**Who needs it**
- Laboratories and builders of ultra-high-vacuum equipment run out of ports. They need to bring many sensor lines and small currents out of a chamber through one CF100 port.

**Product**
- A bolt-on flange feedthrough with eight 9-pin D-sub connectors, pins on both sides, giving 72 separate lines.
- It comes with eight hooded air-side plugs, not wired.

**Must fit**
- CF100 port: flange 152 mm across and 20 mm thick, sixteen 8.4 mm holes on 130.3 mm. Gasket wall 120.6 mm, knife edge on 115.3 mm with its tip 0.65 mm below the bolt face. Copper gasket 120.45 x 101.8 x 2 mm.
- D-sub size E: opening 16.9 x 8.4 mm with 10 degree ends, at least 6 mm deep. Pins 1.02 mm at 2.74 mm pitch, rows 2.84 mm apart. 4-40 UNC screws 25 mm apart.
- Plugs up to 32.5 x 16.5 mm in outline, all eight fitted at once on either side. Vacuum-side plugs must pass the gasket's bore.

**Targets**
- Chamber pressure 1e-10 mbar; helium leak at most 2e-10 Pa m3/s.
- Atmosphere outside plus 45 N as a plug goes on: margin of 3 to yield at room temperature.
- Plugs off: 200 bakes at 450 C, and cooling to -196 C.
- 300 V DC between lines, at least 500 megohms; 3 A in any one line.
- With air plugs on, before cables: at most 95 mm behind the bolt face and 2.7 kg, so that one person can hold it to a port.

**Business**
- 60 a year; works cost at most 1,500 euros, plugs included.
- We are a small vacuum-hardware maker with one welder qualified for vacuum work. Dedicated tooling must pay for itself within two years' output.

The designer's answer:

**Seventy-two chances to leak**

The atmosphere is a modest load. Over the 115.3 mm knife edge, 0.1 MPa gives about 1.05 kN. The hard part is a wall with 72 insulated holes that stays tight through 200 bakes at 450 C and a dip to -196 C. Polymer insulation is out at that heat, so I use alumina with metal brazed to it.

One large ceramic plate for all 72 pins looks simple, but one bad joint scraps it. If one pin braze in a hundred leaks, 0.99^72 = 48% of the plates are good. With nine pins to a ceramic, 0.99^9 = 91% are good, and a reject costs one small seal. The cost aim decides it: eight separate inserts, each leak-tested before our one welder puts it into a flange.

**Eight plugs inside a 101.8 mm bore**

The obvious layout is two columns of four. The weld seats come out 32 x 19 mm. With 1.5 mm of steel between them, the columns are 33.5 mm apart and the rows 20.5 mm. The corner of an outermost plug then lies at sqrt(33² + 39²) = 51.1 mm from the centre. The gasket's bore has a radius of 50.9 mm, so vacuum plugs of the full outline would foul it, and slightly rounded corners would still leave no useful clearance.

I turn the middle four upright, at 11 and 33 mm either side of the centre, and put two pairs above and below at 27 mm. The worst corner drops to sqrt(33² + 35.25²) = 48.3 mm. In each pair the 32.5 mm hoods clear each other by 1.0 mm.

Inserts standing wholly behind the flange would be easy to reach for welding. An insert is 22.8 mm long and the bought plug with its thumb screws adds 58.5 mm, so the stack would be 20 + 22.8 + 58.5 = 101 mm, over the 95 mm allowed. I sink them through the flange, with their vacuum faces 1.7 mm below the bolt face. The knobs then end at 1.7 + 22.8 + 58.5 = 83 mm.

**The flange**

It is stainless 304, turned from a disc of plate. In plate the stringers lie in the plane of the vacuum wall, while in a slice of round bar they would run from air to vacuum. Recess and knife edge are turned in one chucking. Two 2 mm grooves lead from the recess to the rim, between bolt holes, so that helium can reach the gasket.

A pocket 100 mm across and 7.5 mm deep on the air side leaves a 10.8 mm web. It cuts the slot depth from 18.3 to 10.8 mm and saves about 0.23 kg. Without it the assembly would weigh about 2.63 kg, with almost nothing in hand.

For the web, the bending moment across a diameter is p·a³/3 = 0.1 x 57.65³/3 = 6,400 N mm. Four seats leave 39 mm of width, so the modulus is 39 x 10.8²/6 = 760 mm³ and the mean stress about 8 MPa. Yield is about 205 MPa.

Each slot is 31.3 x 18.3 mm with full-radius ends. It opens to 32 x 19 mm for the top 3 mm, and that step holds the insert flush for welding. I weld on the vacuum side, so the crevice behind the seam opens to air and traps no gas.

**Joining alumina to steel**

Steel grows about 17.5 ppm/K and alumina 7. Brazed straight into steel, the joint would cool from about 780 C with a mismatch of 10.5e-6 x 760 = 0.8%, against a yield strain near 0.1%. So a thin collar of iron-nickel-cobalt sealing alloy (Kovar) goes between. It grows 5.3 ppm/K over the bake range. Above that range it grows faster, so it shrinks onto the ceramic as it cools from the furnace. The steel never enters the furnace; it is welded on cold.

The collar is a D-shaped cup 0.3 mm thick and 7.8 mm high, with a window for the pins. The ceramic sits on its floor at the vacuum end, so the atmosphere presses it home. About 4.5 mm of wall continues past the ceramic and flares into a cuff, which is edge-welded to a steel skirt 0.4 mm thick and 4.8 mm high. At 450 C the steel outgrows the cuff's end by 12.2e-6 x 430 x 9.95 = 0.052 mm, and the two thin walls bend to share it.

The skirt belongs to the sleeve, the vacuum half of the connector body. A trench about 2 mm wide frees it from the solid steel. The space around the collar would trap gas, so a 0.7 mm high opening along both long sides lets it pump out. The vacuum-side screw holes are blind, with 1.6 mm of steel left between drill point and trench.

**Ceramic, pins and air side**

The alumina is 3 mm thick. Each 1.15 mm hole has a well 1.75 mm wide and 0.9 mm deep on the air side, for the pin's bead and a ring of filler. Copper pins would conduct better but grow far more than alumina. I use the sealing alloy: 0.49e-6 x 0.0215/8.2e-7 = 13 milliohms, or 0.12 W at 3 A. The bead sets the height. Tips lie 0.6 mm below the vacuum plug face and 0.7 mm below the air one, so a 6 mm socket nose takes in over 5 mm of pin.

The air shell is a separate piece because the collar's weld must be reached and tested first. Its D-shaped register fits one way only, which keeps both plug faces aligned. A raised bar lets the hood's hooks pass.

**Sixty flanges, 480 inserts**

Sleeves and air shells are milled from flat 304 bar on both sides; 480 of each does not justify casting tools. Collars are drawn from strip, since a 0.3 mm wall is awkward to mill, and then ironed, because the braze and weld gaps need walls within 0.02 mm. The 4,320 pins are headed from wire, bead and round ends in one blow. Insulators are diamond-ground from fired plate, because firing shrinkage would spoil the braze gaps. Sockets, hoods and captive thumb screws are bought.

**Order of work**

1. Stand the collar in a jig, add insulator, pins and filler, braze in vacuum and leak-test.
2. Set the seal in the sleeve on 0.03 mm foil, tack it, pull out the foil, laser-weld the rim and test again. The gap keeps the collar off the steel when the sleeve shrinks in the cold.
3. Stitch on the air shell at both ends.
4. Put the inserts into the flange from the vacuum side and TIG-weld them without filler, working crosswise.
5. Test, clean and bake. Fit the plugs last.

**Check against the brief**

- Port and D-sub interfaces: met as drawn. The flange is 152 x 20 mm with sixteen 8.4 mm holes on 130.3 mm, a 120.6 mm gasket wall and the knife's tip 0.65 mm down on 115.3 mm. The 16.9 x 8.4 mm openings are at least 6.5 mm deep, against 6.
- Eight plugs at once: met in outline, with 1.0 mm between hoods and 2.6 mm to the gasket's bore. Vacuum-side plugs must do without the air hoods' 1.3 mm hooks, because the face there is sunk only 1 mm. The buyer has yet to agree to that; if not, the sleeve's face must go deeper than 1.3 mm.
- Strength: to be tested. By hand estimate the worst place is the collar's free wall. A plug's 45 N and 20 N of air on a 54 mm rim make 1.2 N/mm, offset by 0.78 mm between collar wall and skirt: at most 6 x 1.2 x 0.78/0.3² = 62 MPa. The air presses the two walls toward each other, so each props the other. That adds about 0.75 x 0.1 x (4.5/0.3)² = 17 MPa, and the direct pull 4. Against about 275 MPa for the annealed alloy the margin is 3.3. That is too thin to call met, since it leaves out uneven load round the rim and stress left by brazing and welding. Both must be worked out before release.
- Chamber pressure and leak rate: to be tested. Only steel, sealing alloy, alumina, nickel and braze face the vacuum.
- 200 bakes and -196 C: to be tested. The root of the edge weld still yields a little at each bake, so its fatigue life over 200 cycles needs a sum first.
- 300 V and 500 megohms: to be tested. The wells, which hold live braze, are 0.99 mm apart, and the pins are 1.5 mm from the collar's window.
- 3 A: to be tested for temperature rise.
- Depth: met, 83 mm against 95. Mass: met, about 2.4 kg against 2.7.
- Cost and tooling payback: not costed. Separately tested inserts and bought plugs serve the cost. Quotes must still show whether the tools pay back over two years' 960 collars and 8,640 pins.

Some weak spots remain. Only 1.5 mm of steel separates the closest weld seats, so a trial weld must show that the knife edge stays within its 0.05 mm; if not, it has to be turned after welding. Neighbouring thumb-screw knobs in each pair are also only 1.0 mm apart. If the brazing jig holds the pin tips within 0.12 mm, and ceramic, collar, shell and tip all err one way, the pins are out by 0.04 + 0.03 + 0.05 + 0.12 = 0.24 mm, against 0.25 mm of play at the socket's nose. Those are the gaps alone: the 0.05 mm band on the shell's opening adds 0.025 mm, and 0.265 mm misses. The jig must hold the tips closer, to a figure worked out from all the bands. The ironing die must prove its 0.02 mm on first articles. Pin numbers are mirrored, so 1 meets 5. A leaking insert cannot be repaired by the user.

design.py (build123d, millimetres) builds the pieces and their assembly, and ends with product, the parts list, where each made piece names the folder of its shop programs. Its other words: bodies: what moves as one, the first standing still; joins: how the copies of a body hold; joints: a tree, each at 0 in the pose drawn; order: each copy with the way it comes from, and how far; show: about six seconds of the product at work; stands: false if it is held, hung or bolted down; mounted: what a wall, door or bench holds; part_of: the larger machine; yearly: how many are made in a year; spec: the ratings, loads, sizes and flows of such a product; tolerances: datums, sizes and fits that matter, by piece.

FILE: design.py
"""Ultra-high-vacuum feedthrough: eight ceramic-sealed 9-pin D-sub inserts welded into a CF100 flange."""
from math import cos, radians, tan

from build123d import *


# Flange, CF100 (ICF152). Depths count from the bolt face on the vacuum side, the pocket's from the air side.
FLANGE_D, FLANGE_T, RIM_CHAMFER = 152, 20, 1
BOLTS, BOLT_CIRCLE, BOLT_HOLE = 16, 130.3, 8.4
RECESS_D, RECESS_DEPTH = 120.6, 1.2
KNIFE_D, KNIFE_DEPTH, KNIFE_FLANK, STEP_ANGLE = 115.3, 0.65, 20, 30  # turned with the recess; tip within 0.05, flanks Ra 0.8
KNIFE_ROOT = 1.35  # flat floor of the turned groove outside the knife edge
CENTRE_D, CENTRE_DEPTH = 110, 1.7
POCKET_D, POCKET_DEPTH = 100, 7.5
RIM_GROOVE_W, RIM_GROOVE_DEPTH = 0.6, 0.3
LEAK_GROOVE_W, LEAK_GROOVE_DEPTH = 2, 0.8
EDGE = 0.2
SLOT_L, SLOT_W = 31.3, 18.3
SEAT_STEP, HEAD_H = 0.35, 3  # the step in each slot that holds an insert flush for welding
MIDDLE_PITCH, OUTER_PITCH, OUTER_ROW = 22, 33.5, 27
PORTS = [  # x, y and turn of each connector
    *[(k * OUTER_PITCH, OUTER_ROW, 180) for k in (-0.5, 0.5)],
    *[(k * MIDDLE_PITCH, 0, -90) for k in (-1.5, -0.5, 0.5, 1.5)],
    *[(k * OUTER_PITCH, -OUTER_ROW, 0) for k in (-0.5, 0.5)],
]
GASKET_SEAT = [  # radius and height, from the recess's mouth over the knife edge
    (RECESS_D / 2 + EDGE, 0),
    (RECESS_D / 2, -EDGE),
    (RECESS_D / 2, -KNIFE_ROOT),
    (KNIFE_D / 2 + (KNIFE_ROOT - KNIFE_DEPTH) / tan(radians(KNIFE_FLANK)), -KNIFE_ROOT),
    (KNIFE_D / 2, -KNIFE_DEPTH),
    (KNIFE_D / 2 - (RECESS_DEPTH - KNIFE_DEPTH) * tan(radians(STEP_ANGLE)), -RECESS_DEPTH),
]
CENTRE_STEP = [(CENTRE_D / 2, -RECESS_DEPTH), (CENTRE_D / 2 - (CENTRE_DEPTH - RECESS_DEPTH) * tan(radians(STEP_ANGLE)), -CENTRE_DEPTH)]

# Plug face on both sides: D-sub size E, nine pins, MIL-DTL-24308, with 4-40 UNC screws.
D_W, D_H, D_R, D_SLOPE = 16.9, 8.4, 2.6, 10
PIN_D, PIN_PITCH, PIN_ROWS = 1.02, 2.74, 2.84  # size 20 contacts
SCREW_SPAN, THREAD_D, THREAD_PITCH, TAP_DRILL, THREAD_MOUTH = 25, 2.845, 0.635, 2.3, 3.1
BLIND_TAP, THROUGH_TAP, DRILL_DEPTH, DRILL_POINT = 6, 7.8, 8, 140  # depths of the tap's tip and the drill
DRILL_TIP = TAP_DRILL / 2 / tan(radians(DRILL_POINT / 2))
D_X, D_Y = D_W / 2 - D_R, D_H / 2 - D_R
D_NARROW_X = D_X - 2 * D_Y * tan(radians(D_SLOPE))
D_CENTRES = [(D_X, D_Y), (-D_X, D_Y), (-D_NARROW_X, -D_Y), (D_NARROW_X, -D_Y)]
PINS = [((k - (n - 1) / 2) * PIN_PITCH, side * PIN_ROWS / 2) for n, side in ((5, 1), (4, -1)) for k in range(n)]
SCREWS = [(-SCREW_SPAN / 2, 0), (SCREW_SPAN / 2, 0)]

# Insert. Depths count from the weld lip; a GROW is how far an outline lies outside the D.
WELD_GAP, LIP_W, RIM_W, LIP_H = 0.03, 0.8, 0.5, 1
SLEEVE_L = 15.8  # where sleeve and air shell part
CAVITY_DEPTH, NECK_L, NECK_STEP = 7.3, 2, 0.3
SHELL_L, BODY_GAP, BAR_W, BAR_H = 7, 0.15, 9.5, 3
PIN_L, PIN_SUNK, BEAD_D, BEAD_H = 21.5, 0.6, 1.6, 0.4  # one rod from side to side
WINDOW_GROW = -0.75  # the collar's frame at the bottom of the vacuum cavity
PUMP_GAP, PUMP_L, PUMP_R = 0.7, 15, 3.5  # opens the room round the collar along both long sides
COLD_GAP = 0.03  # feeler foil under the collar's ends while it is tacked; the skirt takes 0.013 of it at -196 C
BRAZE_GAP = 0.065  # 0.04 once metallised and plated
INSULATOR_T, WELL_D, WELL_DEPTH = 3, 1.75, 0.9  # each well takes a bead and a ring of 0.35 filler wire
COLLAR_T, COLLAR_R, COLLAR_GROW, FLARE, FLARE_H, CUFF_H = 0.3, 0.6, 0.8, 0.4, 2, 1
SKIRT_T, SKIRT_H, TRENCH_GROW = 0.4, 4.8, 4  # the thin wall of the sleeve that the collar is welded to
SPIGOT_GAP, SPIGOT_H, RELIEF_GROW, RELIEF_W, RELIEF_H = 0.05, 0.6, 2.4, 4, 0.5
HEAD_STEP = SEAT_STEP - WELD_GAP
INSULATOR_GROW, CUFF_GROW = COLLAR_GROW - BRAZE_GAP, COLLAR_GROW + COLLAR_T + FLARE
ROOM_GROW, SPIGOT_GROW = CUFF_GROW + WELD_GAP, TRENCH_GROW - SPIGOT_GAP
COLLAR_DEPTH = CAVITY_DEPTH + PUMP_GAP
COLLAR_H = SLEEVE_L - COLLAR_DEPTH
BEAD_DEPTH = COLLAR_DEPTH + COLLAR_T + INSULATOR_T - WELL_DEPTH
PIN_TIP = BEAD_DEPTH - PIN_SUNK
AIR_FACE = CENTRE_DEPTH + SLEEVE_L + SHELL_L

# Bought air-side plug. Heights count from the face of the air shell.
PLATE_L, PLATE_W, PLATE_T, PLATE_HOLE = 30.8, 12.5, 0.8, 3.1
NOSE_GROW, NOSE_L, BACK_GROW, BACK_L, CUP_D, CUP_L = -0.25, 6, 1, 4.5, 1.6, 3
HOOD_W, HOOD_T, HOOD_SHOULDER, HOOD_NECK, HOOD_L, HOOD_R = 32.5, 16.5, 19.5, 18.5, 37, 1
HOOK_L, BOSS_D, BOSS_L, CABLE_D = 1.3, 11, 1.5, 7.5
HOOD_WALL, HOOD_MOUTH, HOOK_GRIP, POST_D = 1.5, 19.3, 1, 6
LABEL_L, LABEL_W, LABEL_AT, LABEL_DEPTH = 10, 3, 9, 0.5
HOOD_SCREW_X, HOOD_SCREW_AT = 5.5, 22
HOOD_SCREWS = [(side * HOOD_SCREW_X, HOOD_SCREW_AT) for side in (-1, 1)]
M2_D, M2_L, M2_HEAD_D, M2_HEAD_H, M2_NUT_AF, M2_NUT_H = 2, 14, 4, 1.6, 4, 1.6
M2_HOLE, M2_POCKET_AF, M2_SUNK = 2.2, 4.1, 2.4
KNOB_D, KNOB_L, KNOB_END, KNOB_RIBS, KNURL_W = 7.5, 10.5, 58.5, 30, 0.3
STEM_D, STEM_COLLAR_D, STEM_COLLAR_L = 4, 5, 1
THREAD_IN, THREAD_OUT = 3.5, 1.6
WAIST_D, WAIST_HOLE, FLOAT = 2.1, 2.4, 11  # the hood shuts round a waist and keeps the thumb screw captive

UPRIGHT, TO_AIR = Location((0, 0, FLANGE_D / 2), (90, 0, 0)), Rot(0, 180, 0)
INSERTS = [UPRIGHT * Location((x, y, -CENTRE_DEPTH), turn) for x, y, turn in PORTS]
PLUGS = [at * Pos(0, 0, -SLEEVE_L - SHELL_L) * TO_AIR for at in INSERTS]
STANDING = (Align.CENTER, Align.CENTER, Align.MIN)
HANGING = (Align.CENTER, Align.CENTER, Align.MAX)


def dee(grow=0):
    """The D of the plug face, wide side toward +y."""
    with BuildSketch() as outline:
        Polygon(*D_CENTRES, align=None)
        offset(amount=D_R + grow)
    return outline.sketch


def racetrack(grow=0):
    """The outline of a weld slot."""
    with BuildSketch() as outline:
        SlotOverall(SLOT_L + 2 * grow, SLOT_W + 2 * grow)
    return outline.sketch


def tapped_hole(thread):
    """The room of a 4-40 hole under z = 0."""
    with BuildPart() as hole:
        with BuildSketch(Plane.XZ):
            Polygon((0, 0), (0, -DRILL_DEPTH - DRILL_TIP), (TAP_DRILL / 2, -DRILL_DEPTH), (TAP_DRILL / 2, -thread),
                    (THREAD_D / 2, -thread), (THREAD_D / 2, (THREAD_D - THREAD_MOUTH) / 2), (THREAD_MOUTH / 2, 0), align=None)
        revolve(axis=Axis.Z)
    return hole.part


def make_flange():
    """Vacuum side up, bolt face on z = 0."""
    rim, floor = FLANGE_D / 2, POCKET_DEPTH - FLANGE_T
    with BuildPart() as flange:
        with BuildSketch(Plane.XZ) as section:
            Polygon(*GASKET_SEAT, *CENTRE_STEP, (0, -CENTRE_DEPTH), (0, floor), (POCKET_D / 2, floor), (POCKET_D / 2, -FLANGE_T),
                    (rim, -FLANGE_T), (rim, 0), align=None)
            chamfer(section.vertices().group_by(Axis.Y)[0].sort_by(Axis.X)[0], EDGE)
            chamfer(section.vertices().group_by(Axis.X)[-1], RIM_CHAMFER)
            with Locations((rim, -FLANGE_T / 2)):
                Rectangle(2 * RIM_GROOVE_DEPTH, RIM_GROOVE_W, mode=Mode.SUBTRACT)
        revolve(axis=Axis.Z)
        with PolarLocations(BOLT_CIRCLE / 2, BOLTS, 180 / BOLTS):
            Hole(BOLT_HOLE / 2)
        chamfer(flange.edges(Select.LAST).filter_by(Plane.XY), EDGE)
        for grow, depth in ((0, FLANGE_T), (SEAT_STEP, CENTRE_DEPTH + HEAD_H)):
            with BuildSketch():  # slots and seats; the weld seams are drawn without their beads
                with Locations(*[Location((x, y), turn) for x, y, turn in PORTS]):
                    add(racetrack(grow))
            extrude(amount=-depth, mode=Mode.SUBTRACT)
        with BuildSketch():  # leak-test grooves
            Rectangle(LEAK_GROOVE_W, FLANGE_D)
            Circle(RECESS_D / 2 - EDGE, mode=Mode.SUBTRACT)
        extrude(amount=-LEAK_GROOVE_DEPTH, mode=Mode.SUBTRACT)
    return flange.part


def make_sleeve():
    """Vacuum half of a connector body, weld lip on z = 0."""
    with BuildPart() as sleeve:
        extrude(racetrack(HEAD_STEP), -HEAD_H)
        extrude(racetrack(-BODY_GAP), NECK_L - SLEEVE_L)
        extrude(racetrack(-NECK_STEP), -SLEEVE_L)
        with BuildSketch():  # sunk face between the weld lip and the rim of the D
            add(racetrack(HEAD_STEP - LIP_W))
            add(dee(RIM_W), mode=Mode.SUBTRACT)
        extrude(amount=-LIP_H, mode=Mode.SUBTRACT)
        extrude(dee(), -SLEEVE_L, mode=Mode.SUBTRACT)
        with BuildSketch(Plane.XY.offset(-SLEEVE_L)):  # the collar's room; the two ends of its floor set the collar's depth
            add(dee(ROOM_GROW))
        extrude(amount=COLLAR_H + COLD_GAP, mode=Mode.SUBTRACT)
        with BuildSketch(Plane.XY.offset(-COLLAR_DEPTH)):
            RectangleRounded(PUMP_L, D_H + 2 * ROOM_GROW, PUMP_R)
        extrude(amount=PUMP_GAP, mode=Mode.SUBTRACT)
        with BuildSketch(Plane.XY.offset(-SLEEVE_L)):  # trench that frees the skirt from the solid steel
            add(dee(TRENCH_GROW))
            add(dee(ROOM_GROW + SKIRT_T), mode=Mode.SUBTRACT)
        extrude(amount=SKIRT_H, mode=Mode.SUBTRACT)
        with Locations(*[(x, y, -LIP_H) for x, y in SCREWS]):
            add(tapped_hole(BLIND_TAP), mode=Mode.SUBTRACT)
    return sleeve.part


def make_air_shell():
    """Air half of a connector body, joint face on z = 0. The hood's hooks pass beside its bar."""
    with BuildPart() as shell:
        extrude(racetrack(-BODY_GAP), SHELL_L - BAR_H)
        with BuildSketch():
            add(racetrack(-BODY_GAP))
            Rectangle(SLOT_L, BAR_W, mode=Mode.INTERSECT)
        extrude(amount=SHELL_L)
        extrude(dee(SPIGOT_GROW), -SPIGOT_H)  # register that fits one way only
        extrude(dee(), SHELL_L, both=True, mode=Mode.SUBTRACT)
        with BuildSketch(Plane.XY.offset(-SPIGOT_H)):  # clears the collar's weld; the screw holes run through into it
            add(dee(RELIEF_GROW))
            SlotCenterToCenter(SCREW_SPAN, RELIEF_W)
        extrude(amount=SPIGOT_H + RELIEF_H, mode=Mode.SUBTRACT)
        with Locations(*[(x, y, SHELL_L) for x, y in SCREWS]):
            add(tapped_hole(THROUGH_TAP), mode=Mode.SUBTRACT)
    return shell.part


def collar_form(skin, height=COLLAR_H):
    """A solid that ends `skin` outside the collar's inner face: socket, flare and cuff."""
    socket, cuff_at = COLLAR_GROW + skin, COLLAR_H - CUFF_H
    with BuildPart() as form:
        with BuildSketch(Plane.XY.offset(COLLAR_T - skin)):
            add(dee(socket))
        extrude(amount=cuff_at)
        fillet(form.edges().group_by(Axis.Z)[0], COLLAR_R + skin)
        with BuildSketch(Plane.XY.offset(cuff_at)) as cuff:
            add(dee(socket + FLARE))
        extrude(amount=height - cuff_at)
        with BuildSketch(Plane.XY.offset(cuff_at - FLARE_H)) as waist:
            add(dee(socket))
        loft([waist.sketch, cuff.sketch], ruled=True)
    return form.part


def make_collar():
    """Drawn cup, floor on z = 0. It shrinks onto the ceramic's edge; its free wall and the skirt give as the steel outgrows them."""
    with BuildPart() as collar:
        add(collar_form(COLLAR_T))
        add(collar_form(0), mode=Mode.SUBTRACT)
        extrude(dee(WINDOW_GROW), COLLAR_T, mode=Mode.SUBTRACT)
    return collar.part


def make_insulator():
    """Alumina plate, vacuum face up. One round edge lies in the collar's corner, the other holds the ring of filler."""
    with BuildPart() as plate:
        extrude(dee(INSULATOR_GROW), INSULATOR_T / 2, both=True)
        fillet(plate.edges().filter_by(Plane.XY), COLLAR_R)
        with Locations(*[Location((x, y, -INSULATOR_T / 2), (180, 0, 0)) for x, y in PINS]):
            CounterBoreHole(PIN_D / 2 + BRAZE_GAP, WELL_D / 2, WELL_DEPTH)
    return plate.part


def make_pin():
    """Vacuum end up. Its bead lies on the floor of its well, at z = 0, and sets its height."""
    with BuildPart() as pin:
        with BuildSketch(Plane.XZ):
            with Locations((0, PIN_TIP - PIN_L / 2)):
                SlotOverall(PIN_L, PIN_D, rotation=90)
            Rectangle(BEAD_D, BEAD_H, align=HANGING[1:])
            split(bisect_by=Plane.YZ)
        revolve(axis=Axis.Z)
    return pin.part


def make_socket():
    with BuildPart() as socket:
        with BuildSketch():
            RectangleRounded(PLATE_L, PLATE_W, HOOD_R)
            with Locations(*SCREWS):
                Circle(PLATE_HOLE / 2, mode=Mode.SUBTRACT)
        extrude(amount=PLATE_T)
        extrude(dee(NOSE_GROW), -NOSE_L)
        extrude(dee(BACK_GROW), BACK_L)
        with Locations(*PINS):
            Cylinder(CUP_D / 2, BACK_L + CUP_L, align=STANDING)
            Cylinder(PIN_D / 2, NOSE_L, align=HANGING, mode=Mode.SUBTRACT)
    return socket.part


def make_hood_half():
    """Lies on the +y side of the plug's axis."""
    half, hollow = HOOD_T / 2, HOOD_T / 2 - HOOD_WALL
    with BuildPart() as hood:
        with BuildSketch(Plane.XZ) as plan:
            with Locations((0, PLATE_T)):
                Rectangle(HOOD_W, HOOD_SHOULDER - PLATE_T, align=STANDING[1:])
            fillet(plan.vertices().group_by(Axis.Y)[-1], HOOD_R)
            with Locations((0, -HOOK_L)):
                Rectangle(HOOD_NECK, HOOD_L + HOOK_L, align=STANDING[1:])
            fillet(plan.vertices().group_by(Axis.Y)[-1], HOOD_R)
        extrude(amount=half, both=True)
        fillet(hood.edges().group_by(Axis.Y)[-1], HOOD_R / 2)
        Cylinder(BOSS_D / 2, HOOD_L + BOSS_L, align=STANDING)
        Hole(CABLE_D / 2)
        fillet(hood.edges().group_by(Axis.Z)[-1], HOOD_R / 2)
        with Locations(*SCREWS):
            Hole(WAIST_HOLE / 2)
            Cylinder(PLATE_HOLE / 2, THREAD_OUT + FLOAT, align=STANDING, mode=Mode.SUBTRACT)
        split(bisect_by=Plane.XZ, keep=Keep.BOTTOM)
        Box(HOOD_NECK - 2 * HOOD_WALL, 2 * hollow, HOOD_L - HOOD_WALL, align=STANDING, mode=Mode.SUBTRACT)
        Box(HOOD_MOUTH, 2 * hollow, BACK_L + CUP_L, align=STANDING, mode=Mode.SUBTRACT)
        Box(HOOD_W, PLATE_W - 2 * HOOK_GRIP, HOOK_L, align=HANGING, mode=Mode.SUBTRACT)
        with Locations(Plane.XZ.offset(-half)):
            with Locations(*HOOD_SCREWS):
                Cylinder(POST_D / 2, half, align=STANDING)
                Hole(M2_HOLE / 2)
        with BuildSketch(Plane.XZ.offset(-half)):
            with Locations(*HOOD_SCREWS):
                RegularPolygon(M2_POCKET_AF / 2, 6, major_radius=False)
        extrude(amount=M2_SUNK, mode=Mode.SUBTRACT)
        with BuildSketch(Plane.XZ.offset(-half)):
            with Locations((0, LABEL_AT)):
                RectangleRounded(LABEL_L, LABEL_W, HOOD_R)
        extrude(amount=LABEL_DEPTH, mode=Mode.SUBTRACT)
    return hood.part


def make_hood_screw():
    with BuildPart() as screw:
        Cylinder(M2_HEAD_D / 2, M2_HEAD_H, align=STANDING)
        fillet(screw.edges().sort_by(Axis.Z)[-1], M2_HEAD_H / 2)
        Cylinder(M2_D / 2, M2_L, align=HANGING)
        with Locations(*[Location((0, 0, M2_HEAD_H), turn) for turn in (0, 90)]):
            Box(M2_D, M2_D / 4, M2_HEAD_H, mode=Mode.SUBTRACT)
    return screw.part


def make_hood_nut():
    with BuildPart() as nut:
        with BuildSketch():
            RegularPolygon(M2_NUT_AF / 2, 6, major_radius=False)
            Circle(M2_D / 2, mode=Mode.SUBTRACT)
        extrude(amount=M2_NUT_H)
    return nut.part


def make_thumb_screw():
    with BuildPart() as screw:
        with Locations((0, 0, KNOB_END)):
            Cylinder(KNOB_D / 2, KNOB_L, align=HANGING)
            chamfer(screw.edges().filter_by(GeomType.CIRCLE), 2 * EDGE)
            with PolarLocations(KNOB_D / 2, KNOB_RIBS):  # straight knurl
                Box(KNURL_W, KNURL_W, KNOB_L, rotation=(0, 0, 45), align=HANGING, mode=Mode.SUBTRACT)
            Cylinder(STEM_D / 2, KNOB_END - HOOD_SHOULDER, align=HANGING)
            Cylinder(WAIST_D / 2, KNOB_END, align=HANGING)
        with Locations((0, 0, THREAD_OUT)):
            Cylinder(THREAD_D / 2, THREAD_OUT + THREAD_IN, align=HANGING)
        with Locations((0, 0, HOOD_SHOULDER)):
            Cylinder(STEM_COLLAR_D / 2, STEM_COLLAR_L, align=STANDING)
    return screw.part


if __name__ == "__main__":
    sleeve, collar, insulator, pin, air_shell = make_sleeve(), make_collar(), make_insulator(), make_pin(), make_air_shell()
    socket, hood_half, thumb_screw = make_socket(), make_hood_half(), make_thumb_screw()
    hood_screw, hood_nut = make_hood_screw(), make_hood_nut()
    clamps = [at * Rot(90, 0, 0) * Pos(x, y) for at in PLUGS for x, y in HOOD_SCREWS]
    assembly = Compound(children=[
        UPRIGHT * make_flange(),  # Flange-1
        *[at * sleeve for at in INSERTS],  # Sleeve
        *[at * Pos(0, 0, -COLLAR_DEPTH) * TO_AIR * collar for at in INSERTS],  # Collar
        *[at * Pos(0, 0, -COLLAR_DEPTH - COLLAR_T - INSULATOR_T / 2) * insulator for at in INSERTS],  # Insulator
        *[at * Pos(x, y, -BEAD_DEPTH) * pin for at in INSERTS for x, y in PINS],  # Pin
        *[at * Pos(0, 0, -SLEEVE_L) * TO_AIR * air_shell for at in INSERTS],  # Air shell
        *[at * socket for at in PLUGS],  # Socket
        *[at * Rot(0, 0, turn) * hood_half for at in PLUGS for turn in (0, 180)],  # Hood half
        *[at * Pos(0, 0, HOOD_T / 2 - M2_SUNK) * hood_screw for at in clamps],  # Hood screw
        *[at * Pos(0, 0, M2_SUNK - HOOD_T / 2 - M2_NUT_H) * hood_nut for at in clamps],  # Hood nut
        *[at * Pos(x, y) * thumb_screw for at in PLUGS for x, y in SCREWS],  # Thumb screw
    ])

AIR, VACUUM = [0, 1, 0], [0, -1, 0]
UNPLUGGED = 10  # a plug is free once its nose has left the shell
UNDONE = 16 * 360
NUMBERS = range(1, len(PORTS) + 1)


def copies(piece, port, each):
    """The copies of a piece that belong to one port."""
    return [f"{piece}-{(port - 1) * each + k + 1}" for k in range(each)]


def insert_joins(n):
    """Only sealing alloy and ceramic go through the furnace (silver-copper); the steel is welded on cold, without filler."""
    return [[f"Insulator-{n}", f"Collar-{n}", "braze"],
            *[[name, f"Insulator-{n}", "braze"] for name in copies("Pin", n, len(PINS))],
            [f"Collar-{n}", f"Sleeve-{n}", "weld"],  # laser, over the edges of cuff and skirt; helium-tested before the air shell goes on
            [f"Air shell-{n}", f"Sleeve-{n}", "weld"],  # a stitch at each round end, so that the trench drains
            [f"Sleeve-{n}", "Flange-1", "weld"]]  # TIG, all round on the vacuum side


def seal_group(n):
    stack = [[f"Insulator-{n}"], copies("Pin", n, len(PINS))]
    return {"group": f"seal {n}", "steps": [{"put": [f"Collar-{n}"]}, *[{"put": names, "from": AIR, "travel": 25} for names in stack]]}


def insert_group(n):
    stack = [[f"@seal {n}"], [f"Air shell-{n}"]]
    return {"group": f"insert {n}", "steps": [{"put": [f"Sleeve-{n}"]}, *[{"put": names, "from": AIR, "travel": 25} for names in stack]]}


def plug_group(n):
    wide_side = Vector(0, 0, 1).rotate(Axis.Y, -PORTS[n - 1][2])
    nut_half, screw_half = copies("Hood half", n, 2)
    return {"group": f"plug {n}", "steps": [
        {"put": [f"Socket-{n}"]},
        {"put": copies("Thumb screw", n, 2), "from": AIR, "travel": 20},
        {"put": [nut_half], "from": list(wide_side), "travel": 20},
        {"put": [screw_half], "from": list(-wide_side), "travel": 20},
        {"put": copies("Hood nut", n, 2), "from": list(wide_side), "travel": 20},
        {"put": copies("Hood screw", n, 2), "from": list(-wide_side), "travel": 20}]}


def plug_bodies(n):
    pieces = [f"Socket-{n}", *copies("Hood half", n, 2), *copies("Hood screw", n, 2), *copies("Hood nut", n, 2)]
    return {f"plug {n}": pieces, **{name.lower(): [name] for name in copies("Thumb screw", n, 2)}}


def plug_joints(n):
    """A plug pulls off its pins once both thumb screws are undone."""
    screws = list(plug_bodies(n))[1:]
    return [{"name": f"plug {n}", "type": "slide", "on": "flange", "moves": f"plug {n}", "at": PLUGS[n - 1].position, "axis": AIR,
             "range": [0, UNPLUGGED], "comes_out": True, "after": {name: UNDONE for name in screws}},
            *[{"name": name, "type": "screw", "on": "flange", "moves": name, "at": (PLUGS[n - 1] * Pos(x, y)).position, "axis": AIR,
               "pitch": THREAD_PITCH, "range": [0, UNDONE], "comes_out": True} for name, (x, y) in zip(screws, SCREWS)]]


def tapped(face, length):
    return [{"male": False, "d": THREAD_D, "pitch": THREAD_PITCH, "from": [x, y, face], "to": [x, y, face - length]} for x, y in SCREWS]


def weld_fit(grow, size, at=Location()):
    """Bands on a sleeve's head or its seat: it always goes in, the gap stays within a tenth of the lip, and the lip flush within 0.1."""
    z = -HEAD_H / 2
    return [*[{"at": (at * Pos(0, side * (SLOT_W / 2 + grow), z)).position, "place": 0.015} for side in (-1, 1)],
            *[{"at": (at * Pos(side * (SLOT_L / 2 + grow), 0, z)).position, "size": size, "position": 0.03} for side in (-1, 1)],
            {"at": (at * Pos(0, (SLOT_W + grow) / 2, -HEAD_H)).position, "place": 0.05}]


def dee_fit(grow, z, place):
    """The band on the whole outline of a D, measured at its four sides."""
    end_x = (D_X + D_NARROW_X) / 2 + (D_R + grow) / cos(radians(D_SLOPE))
    return [{"at": [side * x, side * y, z], "place": place} for x, y in ((0, D_H / 2 + grow), (end_x, 0)) for side in (-1, 1)]


WETTED = ["Flange-1", *[name for n in NUMBERS for name in (f"Sleeve-{n}", f"Collar-{n}", f"Insulator-{n}", *copies("Pin", n, len(PINS)))]]
JOINTS = [joint for n in NUMBERS for joint in plug_joints(n)]

product = {
    "name": "CF100 vacuum feedthrough with eight 9-pin D-sub connectors",
    "yearly": 60,
    "part_of": "vacuum chamber",
    "stands": False,
    "mounted": ["Flange-1"],  # on the chamber's own copper gasket and M8 bolts
    "pieces": {
        "Flange": {"folder": "flange", "material": "stainless steel 304", "finish": "stainless steel"},
        "Sleeve": {"folder": "sleeve", "material": "stainless steel 304", "finish": "stainless steel", "threads": tapped(-LIP_H, BLIND_TAP)},
        "Air shell": {"folder": "air_shell", "material": "stainless steel 304", "finish": "stainless steel", "threads": tapped(SHELL_L, SHELL_L - RELIEF_H)},
        "Collar": {"folder": "collar", "material": "nickel alloy Kovar", "finish": "nickel"},
        "Insulator": {"folder": "insulator", "material": "ceramic Al2O3", "finish": "#d6d3cc ceramic"},
        "Pin": {"folder": "pin", "material": "nickel alloy Kovar", "finish": "nickel"},
        # The socket has gilt spring contacts in a PBT body, inside a plated steel shell and plate
        "Socket": {"bought": "D-sub 9 socket with solder cups, 300 V 3 A", "material": "PBT-GF30", "finish": "nickel", "grams": 6},
        # The hood is sold as a kit with its screws, its nuts and a cable clamp that is not drawn
        "Hood half": {"bought": "D-sub 9 hood half, plated plastic", "material": "ABS", "finish": "chrome", "grams": 4},
        "Hood screw": {"bought": "ISO7045 M2x14"},
        "Hood nut": {"bought": "ISO4032 M2"},
        "Thumb screw": {"bought": "D-sub captive knurled thumb screw 4-40 UNC", "material": "steel", "finish": "nickel", "grams": 7,
                        "threads": [{"male": True, "d": THREAD_D, "pitch": THREAD_PITCH, "from": [0, 0, THREAD_OUT], "to": [0, 0, -THREAD_IN]}]},
    },
    "bodies": {"flange": ["Flange-1"], **{body: names for n in NUMBERS for body, names in plug_bodies(n).items()}},
    "joints": JOINTS,
    "show": [{"move": {joint["name"]: to for joint in JOINTS if joint["type"] == kind}, "seconds": 1.5}
             for kind, to in (("screw", UNDONE), ("slide", UNPLUGGED), ("slide", 0), ("screw", 0))],
    "joins": [join for n in NUMBERS for join in insert_joins(n)],
    "order": [
        *[seal_group(n) for n in NUMBERS],
        *[insert_group(n) for n in NUMBERS],
        {"put": ["Flange-1"]},
        *[{"put": [f"@insert {n}"], "from": VACUUM, "travel": 30} for n in (1, 8, 2, 7, 3, 6, 4, 5)],  # crosswise, to keep the flange flat
        *[plug_group(n) for n in NUMBERS],
        *[{"put": [f"@plug {n}"], "from": AIR, "travel": 50} for n in NUMBERS],
    ],
    "tolerances": {
        "Flange": {"general": "ISO 2768-fH", "datums": [[BOLT_CIRCLE / 2, 0, 0], [RECESS_D / 2, 0, -2 * EDGE]], "features": [
            {"at": [RECESS_D / 2, 0, -2 * EDGE], "size": "H9"},
            {"at": [RECESS_D / 2 - 2 * EDGE, 0, -KNIFE_ROOT], "place": 0.05, "ra": 0.8},  # holds for the knife's tip, flank and root: one pass
            *[band for x, y, turn in PORTS for band in weld_fit(SEAT_STEP, "H7", Location((x, y, -CENTRE_DEPTH), turn))]]},
        "Sleeve": {"general": "ISO 2768-fH", "features": [
            *weld_fit(HEAD_STEP, "h7"), *dee_fit(0, -HEAD_H, 0.05),
            *dee_fit(ROOM_GROW, CUFF_H - SLEEVE_L, 0.015), *dee_fit(TRENCH_GROW, SPIGOT_H - SLEEVE_L, 0.02)]},
        "Air shell": {"general": "ISO 2768-fH", "features": [*dee_fit(0, SHELL_L / 2, 0.05), *dee_fit(SPIGOT_GROW, -SPIGOT_H / 2, 0.02)[:2]]},
        "Collar": {"features": [*dee_fit(COLLAR_GROW, INSULATOR_T / 2, 0.02), *dee_fit(CUFF_GROW, COLLAR_H - CUFF_H / 2, 0.02)]},
        "Insulator": {"features": [*dee_fit(INSULATOR_GROW, 0, 0.01),
                                   *[{"at": [x, y, 0], "size": [-0.02, 0.02], "position": 0.05} for x, y in PINS]]},
        "Pin": {"features": [{"at": [PIN_D / 2, 0, PIN_TIP / 2], "size": [-0.02, 0.01], "ra": 0.8}]},
    },
    "spec": {
        "mates": [["Flange-1", "CF100 flange", UPRIGHT.position, VACUUM],
                  *[[f"Sleeve-{n}", "D-sub 9 pin face", at.position, VACUUM] for n, at in zip(NUMBERS, INSERTS)],
                  ["Air shell-1", "D-sub 9 pin face", PLUGS[0].position, AIR]],
        "vacuum": WETTED, "wetted": WETTED, "mbar": 1e-10,  # the sleeves' blind holes take vented screws
        "bar": 1,  # the atmosphere outside; nothing flows and nothing is under pressure inside
        "volts": 300,  # DC withstand between signal pins of 3 A each, not a supply and not for mains
        "bake_c": 450, "range_c": [-196, 450],  # the feedthrough alone; its plastic plugs come off for baking or cooling
        "loads": [{"on": "Flange-1", "newtons": 1050, "way": VACUUM, "at": [0, FLANGE_T - POCKET_DEPTH, FLANGE_D / 2]},  # the atmosphere, taken at one point
                  {"on": "Insulator-1", "newtons": 65, "way": VACUUM}],  # the atmosphere and a plug going on
        "size": [FLANGE_D, AIR_FACE + KNOB_END, FLANGE_D], "grams": 2400,  # with the plugs on
    },
}
